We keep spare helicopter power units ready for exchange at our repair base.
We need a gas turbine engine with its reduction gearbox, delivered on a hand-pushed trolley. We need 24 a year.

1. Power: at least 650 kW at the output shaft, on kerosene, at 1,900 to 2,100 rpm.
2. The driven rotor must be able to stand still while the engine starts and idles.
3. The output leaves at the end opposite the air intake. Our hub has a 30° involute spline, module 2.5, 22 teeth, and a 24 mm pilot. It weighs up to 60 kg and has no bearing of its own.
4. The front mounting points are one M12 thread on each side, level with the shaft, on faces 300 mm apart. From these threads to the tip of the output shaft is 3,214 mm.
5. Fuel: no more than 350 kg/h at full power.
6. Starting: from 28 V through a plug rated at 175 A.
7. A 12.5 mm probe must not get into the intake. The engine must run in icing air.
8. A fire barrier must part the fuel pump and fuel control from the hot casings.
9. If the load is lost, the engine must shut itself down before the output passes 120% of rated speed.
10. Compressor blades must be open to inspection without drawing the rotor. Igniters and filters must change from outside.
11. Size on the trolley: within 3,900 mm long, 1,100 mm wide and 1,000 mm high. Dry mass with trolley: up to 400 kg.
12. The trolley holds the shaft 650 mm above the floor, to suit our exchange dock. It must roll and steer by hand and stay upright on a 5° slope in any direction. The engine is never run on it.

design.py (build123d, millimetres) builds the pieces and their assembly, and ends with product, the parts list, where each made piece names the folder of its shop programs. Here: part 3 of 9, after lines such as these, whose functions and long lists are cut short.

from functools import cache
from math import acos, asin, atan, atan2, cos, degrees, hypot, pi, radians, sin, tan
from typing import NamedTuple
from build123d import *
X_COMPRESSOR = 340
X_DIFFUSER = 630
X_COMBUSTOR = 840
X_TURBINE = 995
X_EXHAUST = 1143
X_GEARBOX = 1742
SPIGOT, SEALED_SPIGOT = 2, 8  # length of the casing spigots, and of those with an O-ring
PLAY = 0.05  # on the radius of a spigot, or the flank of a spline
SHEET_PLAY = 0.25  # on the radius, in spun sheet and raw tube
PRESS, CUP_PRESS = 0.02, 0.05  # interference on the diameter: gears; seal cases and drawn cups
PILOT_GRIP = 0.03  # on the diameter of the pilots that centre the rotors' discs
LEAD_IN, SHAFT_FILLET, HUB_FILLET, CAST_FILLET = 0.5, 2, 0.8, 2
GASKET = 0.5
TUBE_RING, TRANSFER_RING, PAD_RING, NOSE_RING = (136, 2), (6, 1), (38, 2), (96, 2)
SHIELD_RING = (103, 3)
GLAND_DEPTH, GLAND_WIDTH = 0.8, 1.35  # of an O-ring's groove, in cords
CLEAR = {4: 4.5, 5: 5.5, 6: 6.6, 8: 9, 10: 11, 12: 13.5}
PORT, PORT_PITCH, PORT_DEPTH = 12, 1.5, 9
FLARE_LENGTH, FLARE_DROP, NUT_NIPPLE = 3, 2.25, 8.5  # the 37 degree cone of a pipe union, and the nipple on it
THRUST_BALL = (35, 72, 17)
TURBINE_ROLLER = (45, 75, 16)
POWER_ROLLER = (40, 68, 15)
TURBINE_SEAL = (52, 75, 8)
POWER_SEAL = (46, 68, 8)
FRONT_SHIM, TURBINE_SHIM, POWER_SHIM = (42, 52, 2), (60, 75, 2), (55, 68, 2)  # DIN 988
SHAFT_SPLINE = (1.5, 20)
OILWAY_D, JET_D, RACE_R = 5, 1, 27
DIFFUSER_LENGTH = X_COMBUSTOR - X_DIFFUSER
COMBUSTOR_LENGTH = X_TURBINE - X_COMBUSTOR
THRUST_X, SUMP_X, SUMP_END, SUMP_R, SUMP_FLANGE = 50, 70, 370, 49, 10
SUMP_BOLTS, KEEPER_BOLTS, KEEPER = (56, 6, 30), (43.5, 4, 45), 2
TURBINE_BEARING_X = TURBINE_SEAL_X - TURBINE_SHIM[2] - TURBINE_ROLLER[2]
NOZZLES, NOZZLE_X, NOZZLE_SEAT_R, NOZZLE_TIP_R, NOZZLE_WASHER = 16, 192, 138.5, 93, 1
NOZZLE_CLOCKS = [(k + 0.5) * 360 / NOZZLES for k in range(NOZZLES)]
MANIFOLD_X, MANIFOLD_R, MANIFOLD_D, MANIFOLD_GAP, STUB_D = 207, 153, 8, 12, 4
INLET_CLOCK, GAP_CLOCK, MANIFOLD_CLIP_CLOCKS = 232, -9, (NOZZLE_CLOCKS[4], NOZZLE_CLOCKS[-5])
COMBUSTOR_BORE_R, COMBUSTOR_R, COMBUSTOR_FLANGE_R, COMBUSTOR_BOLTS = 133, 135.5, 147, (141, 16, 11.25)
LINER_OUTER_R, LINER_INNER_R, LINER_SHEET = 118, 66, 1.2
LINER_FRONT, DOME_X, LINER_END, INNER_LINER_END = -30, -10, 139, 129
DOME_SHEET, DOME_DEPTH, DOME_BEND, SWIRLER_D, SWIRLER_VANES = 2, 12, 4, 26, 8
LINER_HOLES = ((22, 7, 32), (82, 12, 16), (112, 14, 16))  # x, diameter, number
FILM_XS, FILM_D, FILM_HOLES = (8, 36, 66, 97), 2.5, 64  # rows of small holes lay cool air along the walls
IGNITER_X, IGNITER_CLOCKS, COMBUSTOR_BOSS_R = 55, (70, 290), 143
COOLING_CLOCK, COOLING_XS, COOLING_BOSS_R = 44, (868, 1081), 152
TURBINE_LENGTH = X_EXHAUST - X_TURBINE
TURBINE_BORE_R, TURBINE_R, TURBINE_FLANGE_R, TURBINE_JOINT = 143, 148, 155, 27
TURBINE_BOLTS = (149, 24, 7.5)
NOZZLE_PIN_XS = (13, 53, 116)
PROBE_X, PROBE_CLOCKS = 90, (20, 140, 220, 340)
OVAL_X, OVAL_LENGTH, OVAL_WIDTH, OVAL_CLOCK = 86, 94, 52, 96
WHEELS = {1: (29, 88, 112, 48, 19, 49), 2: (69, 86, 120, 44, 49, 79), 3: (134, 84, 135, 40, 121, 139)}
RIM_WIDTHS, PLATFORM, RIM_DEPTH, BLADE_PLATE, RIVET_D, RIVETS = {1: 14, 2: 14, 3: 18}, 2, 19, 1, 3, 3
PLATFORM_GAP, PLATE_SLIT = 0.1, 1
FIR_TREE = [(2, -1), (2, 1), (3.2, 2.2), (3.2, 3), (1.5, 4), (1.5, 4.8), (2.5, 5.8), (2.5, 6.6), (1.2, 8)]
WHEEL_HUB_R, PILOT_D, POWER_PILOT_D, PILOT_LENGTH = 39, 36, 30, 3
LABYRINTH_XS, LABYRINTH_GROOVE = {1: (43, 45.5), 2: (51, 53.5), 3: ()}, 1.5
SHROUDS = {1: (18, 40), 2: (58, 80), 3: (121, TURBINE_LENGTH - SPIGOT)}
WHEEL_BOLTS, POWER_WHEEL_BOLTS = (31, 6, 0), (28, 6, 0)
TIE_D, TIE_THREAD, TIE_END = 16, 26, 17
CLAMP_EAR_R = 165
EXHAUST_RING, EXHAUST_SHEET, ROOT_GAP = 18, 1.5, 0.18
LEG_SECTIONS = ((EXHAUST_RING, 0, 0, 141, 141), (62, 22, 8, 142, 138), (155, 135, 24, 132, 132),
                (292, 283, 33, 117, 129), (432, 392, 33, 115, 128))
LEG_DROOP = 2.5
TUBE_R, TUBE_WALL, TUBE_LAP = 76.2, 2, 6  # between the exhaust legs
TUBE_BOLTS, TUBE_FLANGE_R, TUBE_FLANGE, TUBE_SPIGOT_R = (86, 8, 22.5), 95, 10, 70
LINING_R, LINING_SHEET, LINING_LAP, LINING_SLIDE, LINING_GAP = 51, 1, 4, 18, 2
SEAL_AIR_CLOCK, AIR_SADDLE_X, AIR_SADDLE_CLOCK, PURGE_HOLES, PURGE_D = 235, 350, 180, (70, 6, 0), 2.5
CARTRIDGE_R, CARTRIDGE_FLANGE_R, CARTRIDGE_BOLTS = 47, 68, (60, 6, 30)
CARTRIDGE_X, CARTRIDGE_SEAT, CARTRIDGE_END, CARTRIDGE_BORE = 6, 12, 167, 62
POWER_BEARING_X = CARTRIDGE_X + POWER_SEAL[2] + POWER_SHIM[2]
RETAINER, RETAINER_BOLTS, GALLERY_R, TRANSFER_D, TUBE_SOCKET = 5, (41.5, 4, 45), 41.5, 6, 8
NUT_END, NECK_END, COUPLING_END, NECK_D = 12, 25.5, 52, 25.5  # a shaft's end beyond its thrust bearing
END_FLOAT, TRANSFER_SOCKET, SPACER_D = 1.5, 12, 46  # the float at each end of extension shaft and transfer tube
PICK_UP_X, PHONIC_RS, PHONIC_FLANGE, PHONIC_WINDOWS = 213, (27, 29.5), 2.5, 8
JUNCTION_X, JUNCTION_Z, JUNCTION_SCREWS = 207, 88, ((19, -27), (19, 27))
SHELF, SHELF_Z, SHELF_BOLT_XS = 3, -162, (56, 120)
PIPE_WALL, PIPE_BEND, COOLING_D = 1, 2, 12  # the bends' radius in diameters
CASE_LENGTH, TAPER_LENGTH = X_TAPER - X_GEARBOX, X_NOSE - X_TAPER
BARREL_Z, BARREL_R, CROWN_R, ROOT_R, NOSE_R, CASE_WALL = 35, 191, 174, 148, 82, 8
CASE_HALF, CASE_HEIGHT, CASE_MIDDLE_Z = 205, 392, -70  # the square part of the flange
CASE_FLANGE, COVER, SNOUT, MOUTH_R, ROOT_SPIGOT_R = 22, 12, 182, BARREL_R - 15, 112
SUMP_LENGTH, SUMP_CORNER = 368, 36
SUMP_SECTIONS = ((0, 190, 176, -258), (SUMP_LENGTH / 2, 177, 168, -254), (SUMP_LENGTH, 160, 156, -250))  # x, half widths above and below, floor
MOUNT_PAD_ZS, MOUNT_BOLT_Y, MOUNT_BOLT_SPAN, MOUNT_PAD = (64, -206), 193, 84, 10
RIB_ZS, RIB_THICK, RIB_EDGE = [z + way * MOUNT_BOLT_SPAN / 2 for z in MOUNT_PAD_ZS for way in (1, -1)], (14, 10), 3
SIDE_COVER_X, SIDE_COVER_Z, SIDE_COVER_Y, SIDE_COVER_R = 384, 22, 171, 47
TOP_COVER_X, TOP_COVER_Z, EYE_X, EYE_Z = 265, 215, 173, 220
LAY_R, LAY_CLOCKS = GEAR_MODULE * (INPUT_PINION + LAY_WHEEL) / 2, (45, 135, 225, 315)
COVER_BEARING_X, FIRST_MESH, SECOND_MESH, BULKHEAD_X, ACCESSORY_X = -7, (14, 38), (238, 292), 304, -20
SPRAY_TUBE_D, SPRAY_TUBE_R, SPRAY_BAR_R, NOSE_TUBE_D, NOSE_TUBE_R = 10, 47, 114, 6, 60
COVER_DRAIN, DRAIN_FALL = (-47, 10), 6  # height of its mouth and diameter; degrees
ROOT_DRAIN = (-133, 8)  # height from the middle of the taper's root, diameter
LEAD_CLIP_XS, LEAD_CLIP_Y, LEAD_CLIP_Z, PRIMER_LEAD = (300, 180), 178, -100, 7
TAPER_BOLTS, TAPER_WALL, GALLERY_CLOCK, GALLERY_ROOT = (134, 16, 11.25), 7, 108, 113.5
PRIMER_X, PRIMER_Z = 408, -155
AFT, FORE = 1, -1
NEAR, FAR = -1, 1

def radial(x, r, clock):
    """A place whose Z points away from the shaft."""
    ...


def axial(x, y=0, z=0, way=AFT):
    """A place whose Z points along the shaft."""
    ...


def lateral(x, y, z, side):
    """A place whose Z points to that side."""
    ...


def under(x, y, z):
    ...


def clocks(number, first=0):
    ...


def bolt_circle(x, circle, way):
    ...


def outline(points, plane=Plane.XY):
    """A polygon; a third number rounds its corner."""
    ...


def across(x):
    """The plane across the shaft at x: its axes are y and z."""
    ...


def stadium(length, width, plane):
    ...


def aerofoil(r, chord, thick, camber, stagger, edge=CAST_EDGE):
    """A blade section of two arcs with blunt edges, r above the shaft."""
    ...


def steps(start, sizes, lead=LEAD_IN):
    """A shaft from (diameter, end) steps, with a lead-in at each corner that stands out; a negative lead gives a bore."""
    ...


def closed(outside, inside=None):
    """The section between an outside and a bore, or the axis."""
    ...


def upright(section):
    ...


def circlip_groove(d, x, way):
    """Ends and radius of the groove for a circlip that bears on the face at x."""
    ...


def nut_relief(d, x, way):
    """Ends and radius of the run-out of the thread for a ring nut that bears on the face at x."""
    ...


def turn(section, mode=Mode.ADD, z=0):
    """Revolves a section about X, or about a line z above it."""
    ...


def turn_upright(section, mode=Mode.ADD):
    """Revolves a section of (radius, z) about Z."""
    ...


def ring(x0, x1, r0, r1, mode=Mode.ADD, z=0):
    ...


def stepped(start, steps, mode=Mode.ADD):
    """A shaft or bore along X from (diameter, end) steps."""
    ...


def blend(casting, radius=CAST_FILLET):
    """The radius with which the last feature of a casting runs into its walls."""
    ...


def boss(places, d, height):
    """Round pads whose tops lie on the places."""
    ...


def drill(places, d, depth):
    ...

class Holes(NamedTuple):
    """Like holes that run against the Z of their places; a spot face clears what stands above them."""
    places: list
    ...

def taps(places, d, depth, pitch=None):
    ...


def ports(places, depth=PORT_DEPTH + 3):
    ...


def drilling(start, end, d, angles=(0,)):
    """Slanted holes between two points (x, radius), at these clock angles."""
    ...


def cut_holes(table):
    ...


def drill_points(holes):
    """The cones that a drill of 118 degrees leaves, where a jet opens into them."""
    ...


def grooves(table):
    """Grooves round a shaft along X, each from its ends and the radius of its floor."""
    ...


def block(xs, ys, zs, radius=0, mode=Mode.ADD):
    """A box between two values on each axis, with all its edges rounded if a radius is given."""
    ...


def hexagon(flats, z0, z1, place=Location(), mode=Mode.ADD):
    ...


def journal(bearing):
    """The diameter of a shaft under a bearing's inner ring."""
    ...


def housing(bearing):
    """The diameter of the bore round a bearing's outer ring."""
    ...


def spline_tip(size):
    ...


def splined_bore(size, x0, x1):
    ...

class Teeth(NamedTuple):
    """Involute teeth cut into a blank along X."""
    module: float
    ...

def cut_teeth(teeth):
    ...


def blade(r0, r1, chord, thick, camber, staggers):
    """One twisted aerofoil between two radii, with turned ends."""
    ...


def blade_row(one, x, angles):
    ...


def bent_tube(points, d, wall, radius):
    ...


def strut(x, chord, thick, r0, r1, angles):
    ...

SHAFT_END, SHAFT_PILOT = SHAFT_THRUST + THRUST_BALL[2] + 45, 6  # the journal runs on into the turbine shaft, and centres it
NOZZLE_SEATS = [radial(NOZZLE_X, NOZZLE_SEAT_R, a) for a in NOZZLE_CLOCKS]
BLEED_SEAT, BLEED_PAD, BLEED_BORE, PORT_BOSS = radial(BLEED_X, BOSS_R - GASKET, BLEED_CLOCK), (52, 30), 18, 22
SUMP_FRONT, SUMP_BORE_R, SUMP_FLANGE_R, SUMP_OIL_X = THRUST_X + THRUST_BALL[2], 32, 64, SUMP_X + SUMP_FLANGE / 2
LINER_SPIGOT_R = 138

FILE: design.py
COMBUSTOR_OUTSIDE = [
    (0, COMBUSTOR_FLANGE_R), (6, COMBUSTOR_FLANGE_R), (6, COMBUSTOR_R, 1), (76, COMBUSTOR_R), (78, COMBUSTOR_R + 2), (84, COMBUSTOR_R + 2),
    (86, COMBUSTOR_R), (COMBUSTOR_LENGTH - 6, COMBUSTOR_R, 4), (COMBUSTOR_LENGTH - 6, TURBINE_FLANGE_R), (COMBUSTOR_LENGTH, TURBINE_FLANGE_R),
    (COMBUSTOR_LENGTH, LINER_SPIGOT_R - PLAY), (COMBUSTOR_LENGTH + SPIGOT, LINER_SPIGOT_R - PLAY)]
COMBUSTOR_PORTS = [radial(IGNITER_X, COMBUSTOR_BOSS_R, a) for a in (*IGNITER_CLOCKS, 180, SEAL_AIR_CLOCK)]
COOLING_PORT = radial(COOLING_XS[0] - X_COMBUSTOR, COOLING_BOSS_R, COOLING_CLOCK)
COMBUSTOR_HOLES = [ports(COMBUSTOR_PORTS, 14), ports([COOLING_PORT], 23), Holes(bolt_circle(0, COMBUSTOR_BOLTS, FORE), CLEAR[5], 6),
                   Holes(bolt_circle(COMBUSTOR_LENGTH, TURBINE_BOLTS, AFT), CLEAR[5], 6)]


def combustor_body():
    with BuildPart() as casing:
        turn(closed(COMBUSTOR_OUTSIDE))
        boss([*COMBUSTOR_PORTS, COOLING_PORT], PORT_BOSS, 20)
        blend(casing)
        ring(0, COMBUSTOR_LENGTH + SPIGOT, 0, COMBUSTOR_BORE_R, Mode.SUBTRACT)
    return casing.part


def make_combustor_casing():
    with BuildPart() as casing:
        add(combustor_body())
        cut_holes(COMBUSTOR_HOLES)
    return casing.part


# Rows of holes: x, diameter, clocks
OUTER_LINER_ROWS = [(x, d, clocks(number, 180 / number)) for x, d, number in (*LINER_HOLES, *((x, FILM_D, FILM_HOLES) for x in FILM_XS))]
INNER_LINER_ROWS = [(x, 0.75 * d, angles) for x, d, angles in OUTER_LINER_ROWS]
OUTER_LINER_ROWS += [(NOZZLE_X - DIFFUSER_LENGTH, 9.3, NOZZLE_CLOCKS), (IGNITER_X, 12, IGNITER_CLOCKS)]


def make_liner(xs, r, rows):
    with BuildPart() as liner:
        ring(*xs, r, r + LINER_SHEET)
        cut_holes([Holes([radial(x, r + 2, a) for a in angles], d, 4) for x, d, angles in rows])
    return liner.part


def make_outer_liner():
    return make_liner((LINER_FRONT, LINER_END), LINER_OUTER_R, OUTER_LINER_ROWS)


def make_inner_liner():
    return make_liner((DOME_X, INNER_LINER_END), LINER_INNER_R, INNER_LINER_ROWS)


DOME_RS = (LINER_INNER_R + LINER_SHEET, LINER_OUTER_R)
DOME_HOLES = [Holes(bolt_circle(0, (r, NOZZLES, 0), FORE), 6, DOME_SHEET) for r in (80, 106)]


def dome_face(inset, depth=DOME_DEPTH):
    """The outside of the dome's channel section, or its inside."""
    r0, r1, corner = DOME_RS[0] + inset, DOME_RS[1] - inset, DOME_BEND + DOME_SHEET - inset
    return [(depth, r0), (inset, r0, corner), (inset, r1, corner), (depth, r1)]


SWIRLER_XS, SWIRLER_BORE_R = (-2.5, DOME_SHEET), SWIRLER_D / 2 - 2
SWIRLER_HUB = closed([(x, 7.5) for x in SWIRLER_XS], list(zip(SWIRLER_XS, (4.5, 6.3))))


def swirler():
    """The cone of fuel passes its flared hub; the vanes spin the air round the spray, which anchors the flame."""
    with BuildPart() as one:
        ring(*SWIRLER_XS, SWIRLER_BORE_R, SWIRLER_D / 2)
        turn(SWIRLER_HUB)
        with Locations(*(radial(sum(SWIRLER_XS) / 2, 9.2, a) * Rot(0, 0, 45) for a in clocks(SWIRLER_VANES))):
            Box(4.6, 1.2, 4.8)
    return one.part


def dome_body():
    with BuildPart() as dome:
        turn(closed(dome_face(0), dome_face(DOME_SHEET)))
        drill(bolt_circle(0, (NOZZLE_TIP_R, NOZZLES, NOZZLE_CLOCKS[0]), FORE), SWIRLER_D - 1, DOME_SHEET)
        one = swirler()
        with Locations(*(radial(0, NOZZLE_TIP_R, a) for a in NOZZLE_CLOCKS)):
            add(one)
    return dome.part


def make_liner_dome():
    """Cast in one with its sixteen swirlers."""
    with BuildPart() as dome:
        add(dome_body())
        cut_holes(DOME_HOLES)
    return dome.part


def flare_end(d, start, end):
    """The male half of a 37 degree flare union, by the height: the thread, then the cone."""
    return [(start, d / 2), (end - 1, d / 2), (end, d / 2 - 1), (end + FLARE_LENGTH, d / 2 - 1 - FLARE_DROP)]


def upright_grooves(table):
    for z0, z1, r in table:
        turn_upright([(r, z0), (r + 3, z0), (r + 3, z1), (r, z1)], Mode.SUBTRACT)


NOZZLE_TIP, NOZZLE_FLATS = NOZZLE_TIP_R - NOZZLE_SEAT_R, 14
NOZZLE_UNION, NOZZLE_PITCH = (10, 6, 14), 1  # thread, from, to
NOZZLE_TOP = NOZZLE_UNION[2] + FLARE_LENGTH
NOZZLE_STEM = [(NOZZLE_TIP - 7, 3), (NOZZLE_TIP - 5, 4.5), (-9.5, 4.5), (-8, PORT / 2), (NOZZLE_WASHER, PORT / 2)]  # by the height
NOZZLE_RELIEFS = [(NOZZLE_WASHER - 2.5, NOZZLE_WASHER, 4.85), (NOZZLE_UNION[1], NOZZLE_UNION[1] + 2, 4.2)]
# Pressure-swirl atomiser with a cone of 80 degrees: 23 l/h at a drop of 24 bar, and 5 l/h at 1.2 bar for lighting
SWIRL_D, SWIRL_X, SWIRL_PORT, ORIFICE_D, ATOMISER_D, ATOMISER_LENGTH = 2.5, 1.5, 0.8, 0.6, 5, 2
NOZZLE_BORE = Holes([Pos(0, 0, NOZZLE_TOP)], 3, NOZZLE_TOP - NOZZLE_TIP - 4.5)
SWIRL_INLET = Holes([Pos(0, 0.8, NOZZLE_TIP + 4.5)], SWIRL_PORT, 4.5)  # at a tangent to the swirl chamber
SWIRL_BORES = [Holes([axial(4.5, 0, NOZZLE_TIP)], d, 4.5 - x, "bore") for d, x in ((ATOMISER_D + PLAY, SWIRL_X), (SWIRL_D, -SWIRL_X))]


def make_fuel_nozzle():
    """Its only openings are the union and the atomiser. Its washer is chosen so that the spray looks aft; the stem pins the liner."""
    with BuildPart() as nozzle:
        hexagon(NOZZLE_FLATS, NOZZLE_WASHER, NOZZLE_UNION[1], Rot(0, 0, 30))
        turn_upright(upright(closed(NOZZLE_STEM)))
        turn_upright(upright(closed(flare_end(*NOZZLE_UNION))))
        upright_grooves(NOZZLE_RELIEFS)
        cut_holes([NOZZLE_BORE, SWIRL_INLET, *SWIRL_BORES])
        drill_points(NOZZLE_BORE)
    return nozzle.part


ATOMISER_HOLES = [Holes([axial(0, way=FORE)], SWIRL_D, 0.9), Holes([axial(ATOMISER_LENGTH)], ORIFICE_D, 1)]


def make_atomiser_cap():
    """Brazed over the swirl chamber; the spinning fuel leaves its orifice as a hollow cone."""
    with BuildPart() as cap:
        ring(0, ATOMISER_LENGTH, 0, ATOMISER_D / 2)
        cut_holes(ATOMISER_HOLES)
        drill_points(ATOMISER_HOLES[0])
    return cap.part


STUB_SPAN, STUB_RISE = 36, 33.5
STUB_FOOT = Vector(MANIFOLD_X - NOZZLE_X, -STUB_SPAN, MANIFOLD_R * cos(asin(STUB_SPAN / MANIFOLD_R)) - NOZZLE_SEAT_R)
FEED_STUB = [(0, 0, NOZZLE_TOP), (0, 0, STUB_RISE), (STUB_FOOT.X, STUB_FOOT.Y, STUB_RISE), tuple(STUB_FOOT + (0, 0, 1))]


def make_feed_stub():
    """A loop from the nozzle's union to the manifold, which gives as the hot casing outgrows the cool hoop."""
    with BuildPart() as stub:
        bent_tube(FEED_STUB, STUB_D, PIPE_WALL, PIPE_BEND * STUB_D)
    return stub.part


MANIFOLD_INLET, MANIFOLD_WALL = radial(0, MANIFOLD_R, INLET_CLOCK), 2
HOSE_UNION, HOSE_RELIEF, INLET_BORE = (PORT, 14, 25), (14, 16.5, 4.85), 3.8
MANIFOLD_CAP = steps(-4, [(MANIFOLD_D - 2 * MANIFOLD_WALL - 0.1, 0), (MANIFOLD_D, 2)], 0.3)
MANIFOLD_HOLES = [Holes([Pos(-MANIFOLD_X, 0, 0) * seat * Pos(STUB_FOOT + (0, 0, 5)) for seat in NOZZLE_SEATS], STUB_D + 0.1, 4.2),
                  Holes([MANIFOLD_INLET * Pos(0, 0, MANIFOLD_D / 2)], INLET_BORE, 3.5)]


def make_manifold_inlet():
    """Its saddle is brazed on the hoop; the cone takes the fuel hose."""
    top = HOSE_UNION[2] + FLARE_LENGTH
    with BuildPart() as inlet:
        hexagon(NOZZLE_FLATS, 0, HOSE_UNION[1])
        turn_upright(upright(closed(flare_end(*HOSE_UNION))))
        upright_grooves([HOSE_RELIEF])
        drill([Pos(0, 0, top)], INLET_BORE, top)
        drill([lateral(0, NOZZLE_FLATS, 0, FAR)], MANIFOLD_D + 0.1, 2 * NOZZLE_FLATS)
    return inlet.part


def manifold_end(side):
    return radial(0, MANIFOLD_R, GAP_CLOCK - side * MANIFOLD_GAP / 2) * lateral(0, 0, 0, -side)


def make_manifold_cap():
    with BuildPart() as cap:
        turn_upright(upright(closed(MANIFOLD_CAP)))
    return cap.part


def make_fuel_manifold():
    """A hoop of tube, open at the top and fed from below."""
    with BuildPart() as manifold:
        with BuildSketch(Plane(manifold_end(NEAR) * Rot(0, 0, -90))):
            Circle(MANIFOLD_D / 2)
            Circle(MANIFOLD_D / 2 - MANIFOLD_WALL, mode=Mode.SUBTRACT)
        revolve(axis=Axis.X, revolution_arc=360 - MANIFOLD_GAP)
        cut_holes(MANIFOLD_HOLES)
    return manifold.part


# ================================================================ Turbines
def nozzle_pin(x):
    return radial(x, TURBINE_FLANGE_R - 0.5, 0)


TURBINE_SPIGOT_R = 145
TURBINE_CASING_OUTSIDE = [(0, TURBINE_FLANGE_R), (5, TURBINE_FLANGE_R), (6, TURBINE_FLANGE_R - 1.5), (7, TURBINE_FLANGE_R),
                          (TURBINE_JOINT - 1.5, TURBINE_FLANGE_R), (TURBINE_JOINT, TURBINE_FLANGE_R - 1.5)]
TURBINE_CASING_INSIDE = steps(0, [(2 * LINER_SPIGOT_R, 8), (2 * TURBINE_BORE_R, TURBINE_JOINT - SPIGOT - 0.5), (2 * TURBINE_SPIGOT_R, TURBINE_JOINT)], -0.3)
TURBINE_CASING_HOLES = [Holes(bolt_circle(0, TURBINE_BOLTS, FORE), CLEAR[5], TURBINE_JOINT), Holes([nozzle_pin(NOZZLE_PIN_XS[0])], 12, 3, "spot"),
                        taps([nozzle_pin(NOZZLE_PIN_XS[0])], 6, 14)]


def make_turbine_casing():
    with BuildPart() as casing:
        turn(closed(TURBINE_CASING_OUTSIDE, TURBINE_CASING_INSIDE))
        cut_holes(TURBINE_CASING_HOLES)
    return casing.part


POWER_CASING_OUTSIDE = [
    (TURBINE_JOINT - SPIGOT, TURBINE_SPIGOT_R - PLAY), (TURBINE_JOINT, TURBINE_SPIGOT_R - PLAY), (TURBINE_JOINT, TURBINE_FLANGE_R),
    (TURBINE_JOINT + 9, TURBINE_FLANGE_R), (TURBINE_JOINT + 9, TURBINE_R, 0.6), (TURBINE_LENGTH - 6, TURBINE_R, 1),
    (TURBINE_LENGTH - 4, TURBINE_R + 6), (TURBINE_LENGTH, TURBINE_R + 6)]
PIN_SEATS, SHELF_SEATS = [nozzle_pin(x) for x in NOZZLE_PIN_XS[1:]], [under(x, 0, SHELF_Z) for x in SHELF_BOLT_XS]
TURBINE_PORTS = [radial(PROBE_X, COOLING_BOSS_R, a) for a in PROBE_CLOCKS] + [radial(COOLING_XS[1] - X_TURBINE, COOLING_BOSS_R, COOLING_CLOCK)]
POWER_CASING_BOSSES = [(PIN_SEATS, 14, 10), (SHELF_SEATS, 16, 18), (TURBINE_PORTS, 24, 10)]
POWER_CASING_HOLES = [taps(bolt_circle(TURBINE_JOINT, TURBINE_BOLTS, FORE), 5, 11), taps(PIN_SEATS, 6, 14), taps(SHELF_SEATS, 6, 11),
                      ports(TURBINE_PORTS, 13)]


def power_casing_body():
    with BuildPart() as casing:
        for a in (OVAL_CLOCK, -OVAL_CLOCK):
            extrude(stadium(OVAL_LENGTH, OVAL_WIDTH, Plane(radial(OVAL_X, TURBINE_R + 6, a))), -14)
        fillet([e for e in casing.edges() if hypot(e.center().Y, e.center().Z) > TURBINE_R + 5], 4)
        turn(closed(POWER_CASING_OUTSIDE))
        blend(casing, 1.5)
        for places, d, height in POWER_CASING_BOSSES:
            boss(places, d, height)
            blend(casing)
        ring(0, TURBINE_LENGTH, 0, TURBINE_BORE_R, Mode.SUBTRACT)
    return casing.part


def make_power_casing():
    with BuildPart() as casing:
        add(power_casing_body())
        cut_holes(POWER_CASING_HOLES)
    return casing.part


STATOR_FIT_R, OUTER_SLIP_R, INNER_SLIP_R = TURBINE_BORE_R - PLAY, LINER_OUTER_R + LINER_SHEET + 0.2, LINER_INNER_R - 0.2
# Outer band with its flange, inner band with its diaphragm, vanes (x, radii, chord, number)
NOZZLE_RINGS = {
    1: ([(-22, OUTER_SLIP_R), (-14, OUTER_SLIP_R), (-14, 117.5), (0, 112), (18, 112), (18, STATOR_FIT_R), (8, STATOR_FIT_R), (8, 116, 2), (0, 116),
         (-13, 122.5), (-22, 122.5)],
        [(-32, SUMP_R + 0.3), (-32, INNER_SLIP_R), (-24, INNER_SLIP_R), (-24, 68), (0, 88), (18, 88), (18, 84.5), (2, 84.5, 3), (-24, 62),
         (-28, 62, 1), (-28, SUMP_R + 0.3)],
        (9, 86, 114, 19, 32)),
    2: ([(40, 113), (58, 119.5), (58, STATOR_FIT_R), (48, STATOR_FIT_R), (48, 123, 2), (40, 123)],
        [(40, 87.5), (58, 86), (58, 82), (51, 82, 1), (51, 42, 1), (56, 42), (56, WHEEL_HUB_R + 0.3), (42, WHEEL_HUB_R + 0.3), (42, 42), (47, 42, 1),
         (47, 82, 1), (40, 82)],
        (49, 84, 121, 20, 30)),
    3: ([(80, 121), (100, 133), (121, 134.5), (121, STATOR_FIT_R), (111, STATOR_FIT_R), (111, 138, 1), (99, 138), (80, 126)],
        [(80, 86), (121, 84), (121, 80), (103, 80, 1), (103, 0), (100, 0), (100, 81, 1), (80, 82)],
        (111, 82, 136, 21, 28)),
}


# Cooling air crosses the gas in three hollow struts of the third ring, and purges the room behind the second wheel
PURGE_X, PURGE_CLOCKS, PURGE_BORE = 90, (60, 180, 300), 4


def nozzle_ring_holes(stage):
    pin = Holes([radial(NOZZLE_PIN_XS[stage - 1], TURBINE_BORE_R, 0)], 6.2, 5.5)
    if stage < 3:
        return [pin]
    return [pin, Holes([radial(PROBE_X, 136, a) for a in PROBE_CLOCKS], 5.2, 14), Holes([radial(PURGE_X, 135, a) for a in PURGE_CLOCKS], PURGE_BORE, 55)]


def purge_struts():
    with BuildPart() as struts:
        strut(PURGE_X, 16, 7, 83, 135, PURGE_CLOCKS)
        turn(closed([(80, 123.5), (100, 135.5)]), Mode.INTERSECT)
    return struts.part


def nozzle_ring_body(stage):
    outer, inner, (x, r0, r1, chord, number) = NOZZLE_RINGS[stage]
    with BuildPart() as nozzle:
        turn(outer)
        turn(inner)
        blade_row(blade(r0, r1, chord, 3, 2, (-42, -42)), x, clocks(number))
        if stage == 3:
            add(purge_struts())
    return nozzle.part


def make_turbine_nozzle(stage):
    with BuildPart() as nozzle:
        add(nozzle_ring_body(stage))
        cut_holes(nozzle_ring_holes(stage))
    return nozzle.part


def shroud_section(stage):
    """Outside and bore."""
    (x0, x1), r = SHROUDS[stage], WHEELS[stage][2] + 0.5
    return [(x0, STATOR_FIT_R), (x0 + 4, STATOR_FIT_R), (x0 + 4, r + 4.5, 1), (x1, r + 4.5)], [(x0, r), (x1, r)]


def make_turbine_shroud(stage):
    with BuildPart() as shroud:
        turn(closed(*shroud_section(stage)))
    return shroud.part


def wheel_section(stage):
    """Outside and bore of a turbine disc. Its pilot is pressed into a cooler piece, and so tightens with heat."""
    x, rim, _, _, x0, x1 = WHEELS[stage]
    half, edge, pilot = RIM_WIDTHS[stage] / 2, rim - PLATFORM, (PILOT_D + PILOT_GRIP) / 2
    if stage == 3:
        return [(x0, WHEEL_HUB_R), (x - half, WHEEL_HUB_R), (x - half, edge), (x + half, edge)], [(x0, 0), (x + half, 0)]
    outside = [(x0 - PILOT_LENGTH, pilot), (x0, pilot), (x0, WHEEL_HUB_R), (x - half, WHEEL_HUB_R), (x - half, edge), (x + half, edge),
               (x + half, WHEEL_HUB_R), (x1, WHEEL_HUB_R)]
    bore = [(TIE_D + 0.2, x1 - PILOT_LENGTH - 0.5), (PILOT_D, x1)] if stage == 1 else [(TIE_D + 0.2, x1)]
    return outside, steps(x0 - PILOT_LENGTH, bore, -LEAD_IN)


# The power shaft's flange lies in the back of its wheel, round the pilot
FLANGE_RECESS = (WHEELS[3][5], WHEELS[3][0] + RIM_WIDTHS[3] / 2, (POWER_PILOT_D + PILOT_GRIP) / 2, WHEEL_HUB_R - 2)


def web_recess(stage):
    """The hollow in each face of a turbine disc, as (depth, radius)."""
    rim_r = WHEELS[stage][1] - RIM_DEPTH
    return [(0, WHEEL_HUB_R + 8), (RIM_WIDTHS[stage] / 2 - 3.5, rim_r - 7, 8), (0, rim_r)]


def fir_tree(stage, play=0):
    """The outline of a slot, or of the root in it, as (y, z)."""
    side = [(half - play, WHEELS[stage][1] - PLATFORM - min(depth, FIR_TREE[-1][1] - 2 * play)) for half, depth in FIR_TREE]
    return side + [(-y, z) for y, z in reversed(side)]


def rivet_places(stage, x):
    _, rim, _, number, _, _ = WHEELS[stage]
    return bolt_circle(x, (rim - RIM_DEPTH + 5, RIVETS, 180 / number), AFT)


def wheel_holes(stage):
    x, _, _, _, x0, x1 = WHEELS[stage]
    return [Holes(bolt_circle(x1, POWER_WHEEL_BOLTS if stage == 3 else WHEEL_BOLTS, AFT), 8.1, x1 - x0, "ream"),
            Holes(rivet_places(stage, x + RIM_WIDTHS[stage] / 2), RIVET_D + 0.1, RIM_WIDTHS[stage])]


def make_turbine_wheel(stage):
    x, number, half = WHEELS[stage][0], WHEELS[stage][3], RIM_WIDTHS[stage] / 2
    with BuildPart() as wheel:
        turn(closed(*wheel_section(stage)))
        for way in (FORE, AFT):
            turn([(x + way * (half - p[0]), *p[1:]) for p in web_recess(stage)], Mode.SUBTRACT)
        if stage == 3:
            ring(*FLANGE_RECESS, Mode.SUBTRACT)
        grooves([(at, at + LABYRINTH_GROOVE, WHEEL_HUB_R - LABYRINTH_GROOVE) for at in LABYRINTH_XS[stage]])
        cut_holes(wheel_holes(stage))
        with BuildSketch(across(x - half)) as slots:
            with PolarLocations(0, number):
                Polygon(*reversed(fir_tree(stage)), align=None)
        extrude(slots.sketch, 2 * half, dir=(1, 0, 0), mode=Mode.SUBTRACT)
    return wheel.part


def platform_half(stage):
    _, rim, _, number, _, _ = WHEELS[stage]
    return round(pi * (rim - PLATFORM) / number - 0.15, 1)


def turbine_aerofoils(stage):
    """The sections at root and tip, set over so that the centre of mass lies above the root. The taper takes a quarter off the root's stress."""
    _, rim, tip, _, _, _ = WHEELS[stage]
    return [Pos(0, 1.5, 0) * aerofoil(r, RIM_WIDTHS[stage] - 1, thick, -2.6, turned, 0.68)
            for r, thick, turned in ((rim - 1, 3.5, 15), (tip + 1, 1.5, 35))]


def make_turbine_blade(stage):
    """Root, platform and aerofoil above the shaft line."""
    _, rim, tip, _, _, _ = WHEELS[stage]
    half, wide = RIM_WIDTHS[stage] / 2 - PLAY, platform_half(stage)
    with BuildPart() as one:
        loft(turbine_aerofoils(stage), ruled=True)
        ring(-2 * half, 2 * half, 0, tip, Mode.INTERSECT)
        block((-half - BLADE_PLATE, half + BLADE_PLATE), (-wide, wide), (rim - PLATFORM + PLATFORM_GAP, rim))
        extrude(outline(fir_tree(stage, PLAY), Plane.YZ), half, both=True)
    return one.part


def blade_plate_rs(stage):
    return WHEELS[stage][1] - RIM_DEPTH, WHEELS[stage][1] - PLATFORM


def make_blade_plate(stage):
    """Riveted to each face of a disc, it keeps the blades in their slots. It is slit, and at speed leans on the lips of their platforms."""
    with BuildPart() as plate:
        ring(0, BLADE_PLATE, *blade_plate_rs(stage))
        block((0, BLADE_PLATE), (-PLATE_SLIT / 2, PLATE_SLIT / 2), (0, -WHEELS[stage][1]), mode=Mode.SUBTRACT)
        drill(rivet_places(stage, BLADE_PLATE), RIVET_D + 0.1, BLADE_PLATE)
    return plate.part


TURBINE_SHAFT_FRONT, TURBINE_SHAFT_REAR = X_DIFFUSER + SUMP_FRONT - X_TURBINE, WHEELS[1][4]
TURBINE_JOURNAL_X, TURBINE_SHAFT_BORE, SOCKET_LENGTH = X_DIFFUSER + TURBINE_BEARING_X - X_TURBINE, 34, 47
TURBINE_SHAFT = steps(TURBINE_SHAFT_FRONT, [(43, TURBINE_JOURNAL_X - 6), (journal(TURBINE_ROLLER), TURBINE_JOURNAL_X + TURBINE_ROLLER[2]),
                                            (TURBINE_SEAL[0], TURBINE_SHAFT_REAR - 10), (2 * WHEEL_HUB_R, TURBINE_SHAFT_REAR)])
TURBINE_SHAFT_GROOVE = circlip_groove(TURBINE_ROLLER[0], TURBINE_JOURNAL_X, FORE)
TURBINE_SHAFT_SEAT = (journal(THRUST_BALL) - PRESS, TURBINE_SHAFT_FRONT + SHAFT_PILOT + 1)
TURBINE_SHAFT_HOLES = [taps(bolt_circle(TURBINE_SHAFT_REAR, WHEEL_BOLTS, AFT), 8, 13)]


def make_turbine_shaft():
    front, rear = TURBINE_SHAFT_FRONT, TURBINE_SHAFT_REAR
    with BuildPart() as shaft:
        turn(closed(TURBINE_SHAFT))
        grooves([TURBINE_SHAFT_GROOVE])
        stepped(front + SOCKET_LENGTH, [(TURBINE_SHAFT_BORE, rear - PILOT_LENGTH - 0.5), (PILOT_D, rear)], Mode.SUBTRACT)
        splined_bore(SHAFT_SPLINE, front, front + SOCKET_LENGTH)
        stepped(front, [TURBINE_SHAFT_SEAT], Mode.SUBTRACT)
        cut_holes(TURBINE_SHAFT_HOLES)
    return shaft.part


TIE_LENGTH = X_TURBINE + WHEELS[2][5] - (X_COMPRESSOR + SHAFT_END - TIE_THREAD + 2)
TIE_BOLT = steps(-TIE_LENGTH, [(TIE_D, TIE_END)], 1.5)


def make_tie_bolt():
    """A stud that draws turbine, thrust bearing and compressor shaft together; x from the seat of its nut."""
    with BuildPart() as bolt:
        turn(closed(TIE_BOLT))
    return bolt.part


CLAMP_HALF, CLAMP_R, CLAMP_EAR, CLAMP_TIP_R, CLAMP_GAP = 9, TURBINE_R + 9, 10, CLAMP_EAR_R + 8, 1
CLAMP_INSIDE = [(-CLAMP_HALF, TURBINE_R + 1.5), (-5.5, TURBINE_R + 1.5), (-3.75, TURBINE_R + 6.75), (3.75, TURBINE_R + 6.75), (5.5, TURBINE_R + 1.5),
                (CLAMP_HALF, TURBINE_R + 1.5)]
CLAMP_HOLES = [Holes([under(0, y, CLAMP_GAP) for y in (-CLAMP_EAR_R, CLAMP_EAR_R)], CLEAR[6], CLAMP_EAR)]


def make_clamp_half():
    """Half of the V-band between the turbine casing and the exhaust."""
    with BuildPart() as clamp:
        ring(-CLAMP_HALF, CLAMP_HALF, 0, CLAMP_R)
        block((-CLAMP_HALF, CLAMP_HALF), (-CLAMP_TIP_R, CLAMP_TIP_R), (0, CLAMP_EAR))
        turn(closed(CLAMP_INSIDE), Mode.SUBTRACT)
        split(bisect_by=Plane.XY.offset(CLAMP_GAP))
        cut_holes(CLAMP_HOLES)
    return clamp.part


# ================================================================ Exhaust and power shaft
TUBE_END = X_GEARBOX - SNOUT - TUBE_FLANGE - X_EXHAUST
TUBE_FIT_R, LINING_XS = TUBE_R - TUBE_WALL - SHEET_PLAY, (EXHAUST_RING + TUBE_LAP, TUBE_END - 2 * LINING_GAP)
EXHAUST_OUTSIDE = [(-SPIGOT, TURBINE_BORE_R - PLAY), (0, TURBINE_BORE_R - PLAY), (0, TURBINE_R + 6), (4, TURBINE_R + 6), (6, TURBINE_R, 1),
                   (10, TURBINE_R), (EXHAUST_RING, 142)]
EXHAUST_INSIDE = [(-SPIGOT, 136), (EXHAUST_RING, 138)]

EXHAUST_HUB = [(-SPIGOT, 84), (EXHAUST_RING, TUBE_R + 2), (EXHAUST_RING, TUBE_FIT_R), (LINING_XS[0], TUBE_FIT_R),
               (LINING_XS[0], LINING_R - SHEET_PLAY), (LINING_XS[0] + LINING_LAP, LINING_R - SHEET_PLAY)]
EXHAUST_DISH = [(-SPIGOT, 79), (CARTRIDGE_SEAT, 72), (CARTRIDGE_SEAT, CARTRIDGE_R + 1), (CARTRIDGE_SEAT + 1, CARTRIDGE_R),
                (LINING_XS[0] + LINING_LAP, CARTRIDGE_R)]
EXHAUST_STRUTS = (8, 16, 7, 77, 140)  # x, chord, thickness, from and to which radius
EXHAUST_HOLES = [taps(bolt_circle(CARTRIDGE_SEAT, CARTRIDGE_BOLTS, FORE), 6, 14),
                 Holes(bolt_circle(LINING_XS[0], PURGE_HOLES, AFT), PURGE_D, LINING_XS[0] - CARTRIDGE_SEAT)]


def exhaust_frame_body():
    with BuildPart() as frame:
        turn(closed(EXHAUST_OUTSIDE, EXHAUST_INSIDE))
        turn(closed(EXHAUST_HUB))
        strut(*EXHAUST_STRUTS, clocks(6))
        fillet(frame.edges(Select.NEW), 1.5)
        turn(closed(EXHAUST_DISH), Mode.SUBTRACT)
    return frame.part


def make_exhaust_frame():
    with BuildPart() as frame:
        add(exhaust_frame_body())
        cut_holes(EXHAUST_HOLES)
    return frame.part


def droop(side):
    return Rot(-side * LEG_DROOP, 0, 0)


def leg_plane(section, side):
    """The plane of a section of a level exhaust leg: its y is up, and its normal points downstream."""
    x, y, yaw = section[:3]
    return Plane(Pos(x, side * y, 0) * Rot(0, 0, side * yaw) * Plane.YZ.location)


def make_exhaust_shell(side, upper):
    """A pressed half of one leg, with its seam on z = 0; the legs meet in the engine's middle plane and on the torque tube."""
    with BuildPart() as shell:
        for section in LEG_SECTIONS:
            wide, high = section[3:]
            with BuildSketch(leg_plane(section, side)):
                with BuildLine():
                    start = 0 if upper else 180
                    arcs = [EllipticalCenterArc((0, 0), wide - t, high - t, start_angle=start, arc_size=180) for t in (0, EXHAUST_SHEET)]
                    Line(arcs[0] @ 0, arcs[1] @ 0)
                    Line(arcs[0] @ 1, arcs[1] @ 1)
                make_face()
        loft()
        split(bisect_by=Plane(origin=(0, 0, 0), z_dir=(0, 0, 1 if upper else -1)).offset(ROOT_GAP / 2))
        split(bisect_by=Plane(droop(-side) * lateral(0, side * ROOT_GAP / 2, 0, side)))
        ring(0, TUBE_END, 0, TUBE_R, Mode.SUBTRACT)
    return shell.part


EXHAUST_RIM = 4


def oval(wide, high):
    """Four arcs that follow an upright ellipse."""
    end_r = wide - 0.6 * (high - wide)
    side_r = ((high - end_r) ** 2 + wide ** 2 - end_r ** 2) / (2 * (wide - end_r))
    with BuildSketch() as sketch:
        for way, mode in ((1, Mode.ADD), (-1, Mode.INTERSECT)):
            with Locations((way * (side_r - wide), 0)):
                Circle(side_r, mode=mode)
        fillet([sketch.vertices().sort_by(Axis.Y)[k] for k in (0, -1)], end_r)
    return sketch.sketch


def make_exhaust_rim():
    wide, high = LEG_SECTIONS[-1][3:]
    with BuildPart() as rim:
        extrude(oval(wide + 3, high + 3), EXHAUST_RIM)
        extrude(oval(wide - 2, high - 2), EXHAUST_RIM, mode=Mode.SUBTRACT)
    return rim.part


TUBE_INLET = Holes([radial(x, TUBE_R, AIR_SADDLE_CLOCK) for x in (AIR_SADDLE_X, PICK_UP_X)], 9, 2 * TUBE_WALL)


def make_torque_tube():
    """Shields the extension shaft, and carries the rear of the engine on the gearbox."""
    with BuildPart() as tube:
        ring(EXHAUST_RING, TUBE_END, TUBE_R - TUBE_WALL, TUBE_R)
        cut_holes([TUBE_INLET])
    return tube.part


SHIELD_HOLE = Holes([radial(PICK_UP_X, LINING_R + 2, AIR_SADDLE_CLOCK)], 14, 4)


def make_heat_shield():
    """Leads the oil back to the gearbox, inside the sealing air. It is welded in front only; its rear end slides in the tube flange."""
    with BuildPart() as shield:
        ring(*LINING_XS, LINING_R, LINING_R + LINING_SHEET)
        cut_holes([SHIELD_HOLE])
    return shield.part


SLIDE_X = LINING_XS[1] - TUBE_END - LINING_SLIDE
TUBE_FLANGE_OUTSIDE = steps(SLIDE_X, [(2 * LINING_R + 14, -TUBE_LAP), (2 * TUBE_FIT_R, 0), (2 * TUBE_FLANGE_R, TUBE_FLANGE)])
TUBE_FLANGE_INSIDE = steps(SLIDE_X, [(2 * (LINING_R + LINING_SHEET + SHEET_PLAY), -LINING_GAP),
                                     (2 * LINING_R, TUBE_FLANGE - SEALED_SPIGOT - 1), (2 * TUBE_SPIGOT_R, TUBE_FLANGE)], -3 * LEAD_IN)
SHIELD_GLAND = (SLIDE_X + 5, SLIDE_X + 8.7, LINING_R + LINING_SHEET + GLAND_DEPTH * SHIELD_RING[1])
TUBE_FLANGE_HOLES = [Holes(bolt_circle(TUBE_FLANGE, TUBE_BOLTS, AFT), CLEAR[8], TUBE_FLANGE)]


def make_tube_flange():
    """Its face and spigot bore are finished after welding, in line with the cartridge's seat."""
    with BuildPart() as flange:
        turn(closed(TUBE_FLANGE_OUTSIDE, TUBE_FLANGE_INSIDE))
        ring(*SHIELD_GLAND[:2], 0, SHIELD_GLAND[2], Mode.SUBTRACT)
        cut_holes(TUBE_FLANGE_HOLES)
    return flange.part


# Saddles on the torque tube: ends, width, holes
BOX_SADDLE = ((4, 34), 72, taps([Pos(x, y, JUNCTION_Z) for x, y in JUNCTION_SCREWS], 5, 10))
AIR_SADDLE = ((-15, 15), 36, ports([Pos(0, 0, JUNCTION_Z)], 15))


def saddle_outline(x, width):
    with BuildSketch(across(x)) as sketch:
        with Locations((0, JUNCTION_Z)):
            Rectangle(width, width / 2, align=(Align.CENTER, Align.MAX))
        Circle(TUBE_R, mode=Mode.SUBTRACT)
    return sketch.sketch


def make_saddle(xs, width, holes):
    with BuildPart() as saddle:
        extrude(saddle_outline(xs[0], width), xs[1] - xs[0])
        cut_holes([holes])
    return saddle.part


def transfer_socket(place):
    """Takes an end of the oil transfer tube, and its O-ring under the bearing retainer."""
    cord = TRANSFER_RING[1]
    return [Holes([place], TRANSFER_D + 2 * GLAND_DEPTH * cord, GLAND_WIDTH * cord, "bore"), Holes([place], TRANSFER_D + 0.1, TRANSFER_SOCKET, "bore")]


CARTRIDGE_OUTSIDE = steps(CARTRIDGE_X, [(2 * CARTRIDGE_FLANGE_R, CARTRIDGE_SEAT), (2 * (CARTRIDGE_R - PLAY), CARTRIDGE_END)])
CARTRIDGE_INSIDE = steps(CARTRIDGE_X, [(housing(POWER_ROLLER), POWER_BEARING_X + POWER_ROLLER[2]), (CARTRIDGE_BORE, CARTRIDGE_END - THRUST_BALL[2]),
                                       (housing(THRUST_BALL), CARTRIDGE_END)], -LEAD_IN)
CARTRIDGE_DRAIN_XS, CARTRIDGE_FEED = (38, CARTRIDGE_END - 24), axial(CARTRIDGE_END, 0, GALLERY_R)
CARTRIDGE_HOLES = [Holes(bolt_circle(CARTRIDGE_X, CARTRIDGE_BOLTS, FORE), CLEAR[6], CARTRIDGE_SEAT - CARTRIDGE_X),
                   taps(bolt_circle(CARTRIDGE_END, RETAINER_BOLTS, AFT), 5, 13),
                   Holes([under(x, 0, -CARTRIDGE_R) for x in CARTRIDGE_DRAIN_XS], 8, 20)]
# The gallery, and a jet aimed into each bearing, which is drilled through its seat
CARTRIDGE_OILWAYS = [Holes([CARTRIDGE_FEED * Pos(0, 0, -TRANSFER_SOCKET)], 3, CARTRIDGE_END - TRANSFER_SOCKET - CARTRIDGE_DRAIN_XS[0]),
                     *(drilling((face, RACE_R), (face + 11 * way, GALLERY_R), JET_D)
                       for face, way in ((POWER_BEARING_X + POWER_ROLLER[2], AFT), (CARTRIDGE_END - THRUST_BALL[2], FORE)))]


def make_bearing_cartridge():
    with BuildPart() as cartridge:
        turn(closed(CARTRIDGE_OUTSIDE, CARTRIDGE_INSIDE))
        cut_holes(CARTRIDGE_HOLES + transfer_socket(CARTRIDGE_FEED) + CARTRIDGE_OILWAYS)
    return cartridge.part


def make_cartridge_shield():
    """Keeps the wheel's heat from the cartridge, and holds seal, shim and outer ring against their shoulder."""
    with BuildPart() as shield:
        ring(0, KEEPER, POWER_SHIM[0] / 2, CARTRIDGE_FLANGE_R)
        drill(bolt_circle(KEEPER, CARTRIDGE_BOLTS, AFT), CLEAR[6], KEEPER)
    return shield.part


RETAINER_HOLES = [Holes(bolt_circle(RETAINER, RETAINER_BOLTS, AFT), CLEAR[5], RETAINER), Holes([axial(RETAINER, 0, GALLERY_R)], TRANSFER_D + 0.3, RETAINER)]


def make_bearing_retainer():
    """The notch at its foot leaves the drain of the heat shield open."""
    with BuildPart() as retainer:
        ring(0, RETAINER, CARTRIDGE_BORE / 2, CARTRIDGE_R - 0.2)
        drill([axial(RETAINER, 0, COVER_DRAIN[0])], COVER_DRAIN[1] + 6, RETAINER)
        cut_holes(RETAINER_HOLES)
    return retainer.part


POWER_FACE, POWER_FLANGE, WAIST_D = WHEELS[3][5] - TURBINE_LENGTH, 12, POWER_ROLLER[0] - PLAY
POWER_SPLINE = Teeth(*SHAFT_SPLINE, CARTRIDGE_END + NECK_END, CARTRIDGE_END + COUPLING_END)
POWER_SHAFT = steps(POWER_FACE, [
    (72, POWER_FACE + POWER_FLANGE), (POWER_SEAL[0], POWER_BEARING_X),
    (journal(POWER_ROLLER), POWER_BEARING_X + POWER_ROLLER[2] + 6), (WAIST_D, CARTRIDGE_END - THRUST_BALL[2] - 1), (journal(THRUST_BALL), CARTRIDGE_END),
    (THRUST_BALL[0], CARTRIDGE_END + NUT_END), (NECK_D, POWER_SPLINE.x0), (spline_tip(SHAFT_SPLINE), POWER_SPLINE.x1)])
POWER_SHAFT_GROOVES = [nut_relief(THRUST_BALL[0], CARTRIDGE_END, AFT)]
POWER_SHAFT_SEAT = (POWER_PILOT_D, FLANGE_RECESS[1] + 0.5 - TURBINE_LENGTH)
POWER_SHAFT_HOLES = [taps(bolt_circle(POWER_FACE, POWER_WHEEL_BOLTS, FORE), 8, POWER_FLANGE + 3)]


def make_power_shaft():
    with BuildPart() as shaft:
        turn(closed(POWER_SHAFT))
        grooves(POWER_SHAFT_GROOVES)
        stepped(POWER_FACE, [POWER_SHAFT_SEAT], Mode.SUBTRACT)
        cut_teeth(POWER_SPLINE)
        cut_holes(POWER_SHAFT_HOLES)
    return shaft.part


# Between the inner rings of a shaft's two bearings
SPACERS = {"Power": (POWER_BEARING_X + POWER_ROLLER[2], CARTRIDGE_END - THRUST_BALL[2]), "Pinion": (THRUST_BALL[2] - SNOUT, COVER_BEARING_X)}
SPACER_BORE = POWER_ROLLER[0] + PLAY


def make_spacer(shaft):
    """The shaft's nut clamps both inner rings through it."""
    with BuildPart() as spacer:
        ring(*SPACERS[shaft], SPACER_BORE / 2, SPACER_D / 2)
    return spacer.part


PHONIC_LENGTH = PICK_UP_X + 8 - CARTRIDGE_END
PHONIC_OUTSIDE = [(0, 22), (0.5, 22), (0.5, PHONIC_RS[1]), (PHONIC_LENGTH, PHONIC_RS[1])]
PHONIC_INSIDE = steps(0, [(THRUST_BALL[0] + 0.03, PHONIC_FLANGE), (2 * PHONIC_RS[0], PHONIC_LENGTH)], -0.3)
PHONIC_HOLES = [Holes([radial(PICK_UP_X - CARTRIDGE_END, PHONIC_RS[1], a) for a in clocks(PHONIC_WINDOWS)], 10, 4)]


def make_phonic_wheel():
    """Clamped on the power shaft, ahead of every spline; the overspeed pick-up counts its windows."""
    with BuildPart() as wheel:
        turn(closed(PHONIC_OUTSIDE, PHONIC_INSIDE))
        cut_holes(PHONIC_HOLES)
    return wheel.part


EXTENSION_X = X_EXHAUST + CARTRIDGE_END + NUT_END + END_FLOAT
EXTENSION_LENGTH = X_GEARBOX - SNOUT - NUT_END - END_FLOAT - EXTENSION_X
EXTENSION_END = [(0, 21 - LEAD_IN), (LEAD_IN, 21), (44, 21), (50, 19)]
EXTENSION_SHAFT = EXTENSION_END + [(EXTENSION_LENGTH - x, r) for x, r in reversed(EXTENSION_END)]


def make_extension_shaft():
    with BuildPart() as shaft:
        turn(closed(EXTENSION_SHAFT))
        splined_bore(SHAFT_SPLINE, 0, EXTENSION_LENGTH)
    return shaft.part


TRANSFER_XS = (END_FLOAT - TRANSFER_SOCKET, X_GEARBOX - SNOUT - X_EXHAUST - CARTRIDGE_END + TRANSFER_SOCKET - END_FLOAT)


def make_oil_transfer_tube():
    with BuildPart() as tube:
        ring(*TRANSFER_XS, TRANSFER_D / 2 - PIPE_WALL, TRANSFER_D / 2)
    return tube.part


# ================================================================ Reduction gearbox
def case_flange(x):
    """The outline of the joint between case and cover."""
    with BuildSketch(across(x)) as sketch:
        with Locations((0, BARREL_Z)):
            Circle(BARREL_R + 5)
        with Locations((0, CASE_MIDDLE_Z)):
            RectangleRounded(2 * CASE_HALF, CASE_HEIGHT, 16)
    return sketch.sketch


def barrel(inset):
    """The crowned upper part of the case, or the room in it."""
    start, end = (CASE_FLANGE, CASE_LENGTH - END_WALL) if inset else (0, CASE_LENGTH)
    with BuildPart() as drum:
        with BuildSketch(Plane((0, 0, BARREL_Z), x_dir=(1, 0, 0), z_dir=(0, 1, 0))):
            with BuildLine():
                crown = ThreePointArc((0, BARREL_R - inset), (CASE_LENGTH / 2, CROWN_R - inset), (CASE_LENGTH, ROOT_R - inset))
                Polyline(crown @ 1, (CASE_LENGTH, 0), (0, 0), crown @ 0)
            make_face()
            with Locations((start, 0)):
                Rectangle(end - start, BARREL_R, align=Align.MIN, mode=Mode.INTERSECT)
        revolve(axis=Axis((0, 0, BARREL_Z), (1, 0, 0)))
    return drum.part


def sump(inset):
    """The lower part of the case, or the room in it; its sides run into the barrel's under the second rib."""
    top = RIB_ZS[1]
    with BuildPart() as pan:
        for x, upper, lower, floor in SUMP_SECTIONS:
            with BuildSketch(across(min(x, SUMP_LENGTH - inset))):
                Polygon((inset - lower, floor + inset), (lower - inset, floor + inset), (upper - inset, top), (inset - upper, top), align=None)
        loft()
        fillet([e for e in pan.edges() if e.center().X > CASE_FLANGE and e.center().Z < 0], SUMP_CORNER - inset)
        if inset:
            split(bisect_by=across(CASE_FLANGE))
    return pan.part


def case_rib(z, end, half, flares):
    """A rib of the far side, flared into the flange, that fades into the wall where this is half wide."""
    root = CASE_FLANGE - 1
    edges = [[(0, z + way * flare), (root, z + way * flare), (root, z + way * RIB_THICK[0] / 2, flare - 8), (end, z + way * RIB_THICK[1] / 2)]
             for way, flare in zip((-1, 1), flares)]
    with BuildPart() as rib:
        extrude(outline(closed(*edges), Plane.XZ), CASE_HALF, dir=(0, 1, 0))
        with BuildSketch():
            with BuildLine():
                crest = TangentArc((0, CASE_HALF - 1), (end, half), tangent=(1, 0))
                Polyline(crest @ 1, (end, CASE_HALF / 2), (0, CASE_HALF / 2), crest @ 0)
            make_face()
        extrude(amount=CASE_HEIGHT, both=True, mode=Mode.INTERSECT)
        top = max(rib.faces(), key=lambda face: face.normal_at().Y)
        fillet(top.edges().filter_by_position(Axis.X, root - 1, end - 1), RIB_EDGE)
    return rib.part


def ribbed(wall, ribs):
    with BuildPart() as part:
        add(wall)
        for z, end, half, flares, radius in ribs:
            rib = case_rib(z, end, half, flares)
            add([rib, rib.mirror(Plane.XZ)])
            fillet(part.edges(Select.NEW).filter_by_position(Axis.X, CASE_FLANGE - 2, end - 1), radius)
        split(bisect_by=across(CASE_FLANGE))
    return part.part


def chin():
    """The arched web with its lip, between the sump and the underside of the barrel."""
    x, end = SUMP_LENGTH, CASE_LENGTH
    with BuildPart() as web:
        extrude(outline([(x + 6, -250), (x + 18, -250), (x + 18, -96, 84), (end, -90), (end, -78), (x + 6, -85, 96)], Plane.XZ), 150, both=True)
        extrude(outline([(x, 142), (end, 100), (end, -100), (x, -142)]), 260, both=True, mode=Mode.INTERSECT)
        extrude(outline([(x - 20, -244), (x + 12, -244), (x + 12, -90, 90), (end, -84), (end, -40), (x - 20, -40)], Plane.XZ), 92, both=True)
    return web.part


def mount_bolts(x):
    return [axial(x, side * MOUNT_BOLT_Y, z + way * MOUNT_BOLT_SPAN / 2, FORE) for side in (NEAR, FAR) for z in MOUNT_PAD_ZS for way in (1, -1)]


def layshaft_places(x, way):
    return bolt_circle(x, (LAY_R, len(LAY_CLOCKS), LAY_CLOCKS[0]), way)


def side_covers():
    return [lateral(SIDE_COVER_X, side * SIDE_COVER_Y, SIDE_COVER_Z, side) for side in (NEAR, FAR)]


def side_cover_screws(height):
    return [Rot(0, 0, a) * Pos(SIDE_COVER_R - 9, 0, height) for a in clocks(4, 45)]


def case_mouth(x, r=MOUTH_R):
    with BuildSketch(across(x)) as sketch:
        with Locations((0, BARREL_Z)):
            Circle(r)
        add(outline([(-166, -238, 30), (166, -238, 30), (166, 20), (-166, 20)]))
    return sketch.sketch


def root_bolts(x, way):
    return [Pos(0, 0, BARREL_Z) * place for place in bolt_circle(x, TAPER_BOLTS, way)]


def root_drain(x, way):
    return [axial(x, 0, BARREL_Z + ROOT_DRAIN[0], way)]


# The case's joint faces lie one gasket under what is bolted to them
CASE_END, END_WALL = CASE_LENGTH - GASKET, 20
SPRAY_BARS = (SPRAY_BAR_R, 2, 0)
SPRAY_SOCKETS = bolt_circle(BULKHEAD_X, SPRAY_BARS, FORE)
SIDE_PADS, TOP_SEAT = [place * Pos(0, 0, -GASKET) for place in side_covers()], Pos(TOP_COVER_X, 0, TOP_COVER_Z - GASKET)
EYE_SEAT, PRIMER_SEAT, CASE_DRAIN = Pos(EYE_X, 0, EYE_Z), axial(PRIMER_X, -40, PRIMER_Z), under(60, 0, -264)
CASE_PLUGS = [lateral(SIDE_COVER_X, side * 160, -41, side) for side in (NEAR, FAR)]
LEAD_CLIP_SEATS = [lateral(x, LEAD_CLIP_Y, LEAD_CLIP_Z, FAR) for x in LEAD_CLIP_XS]
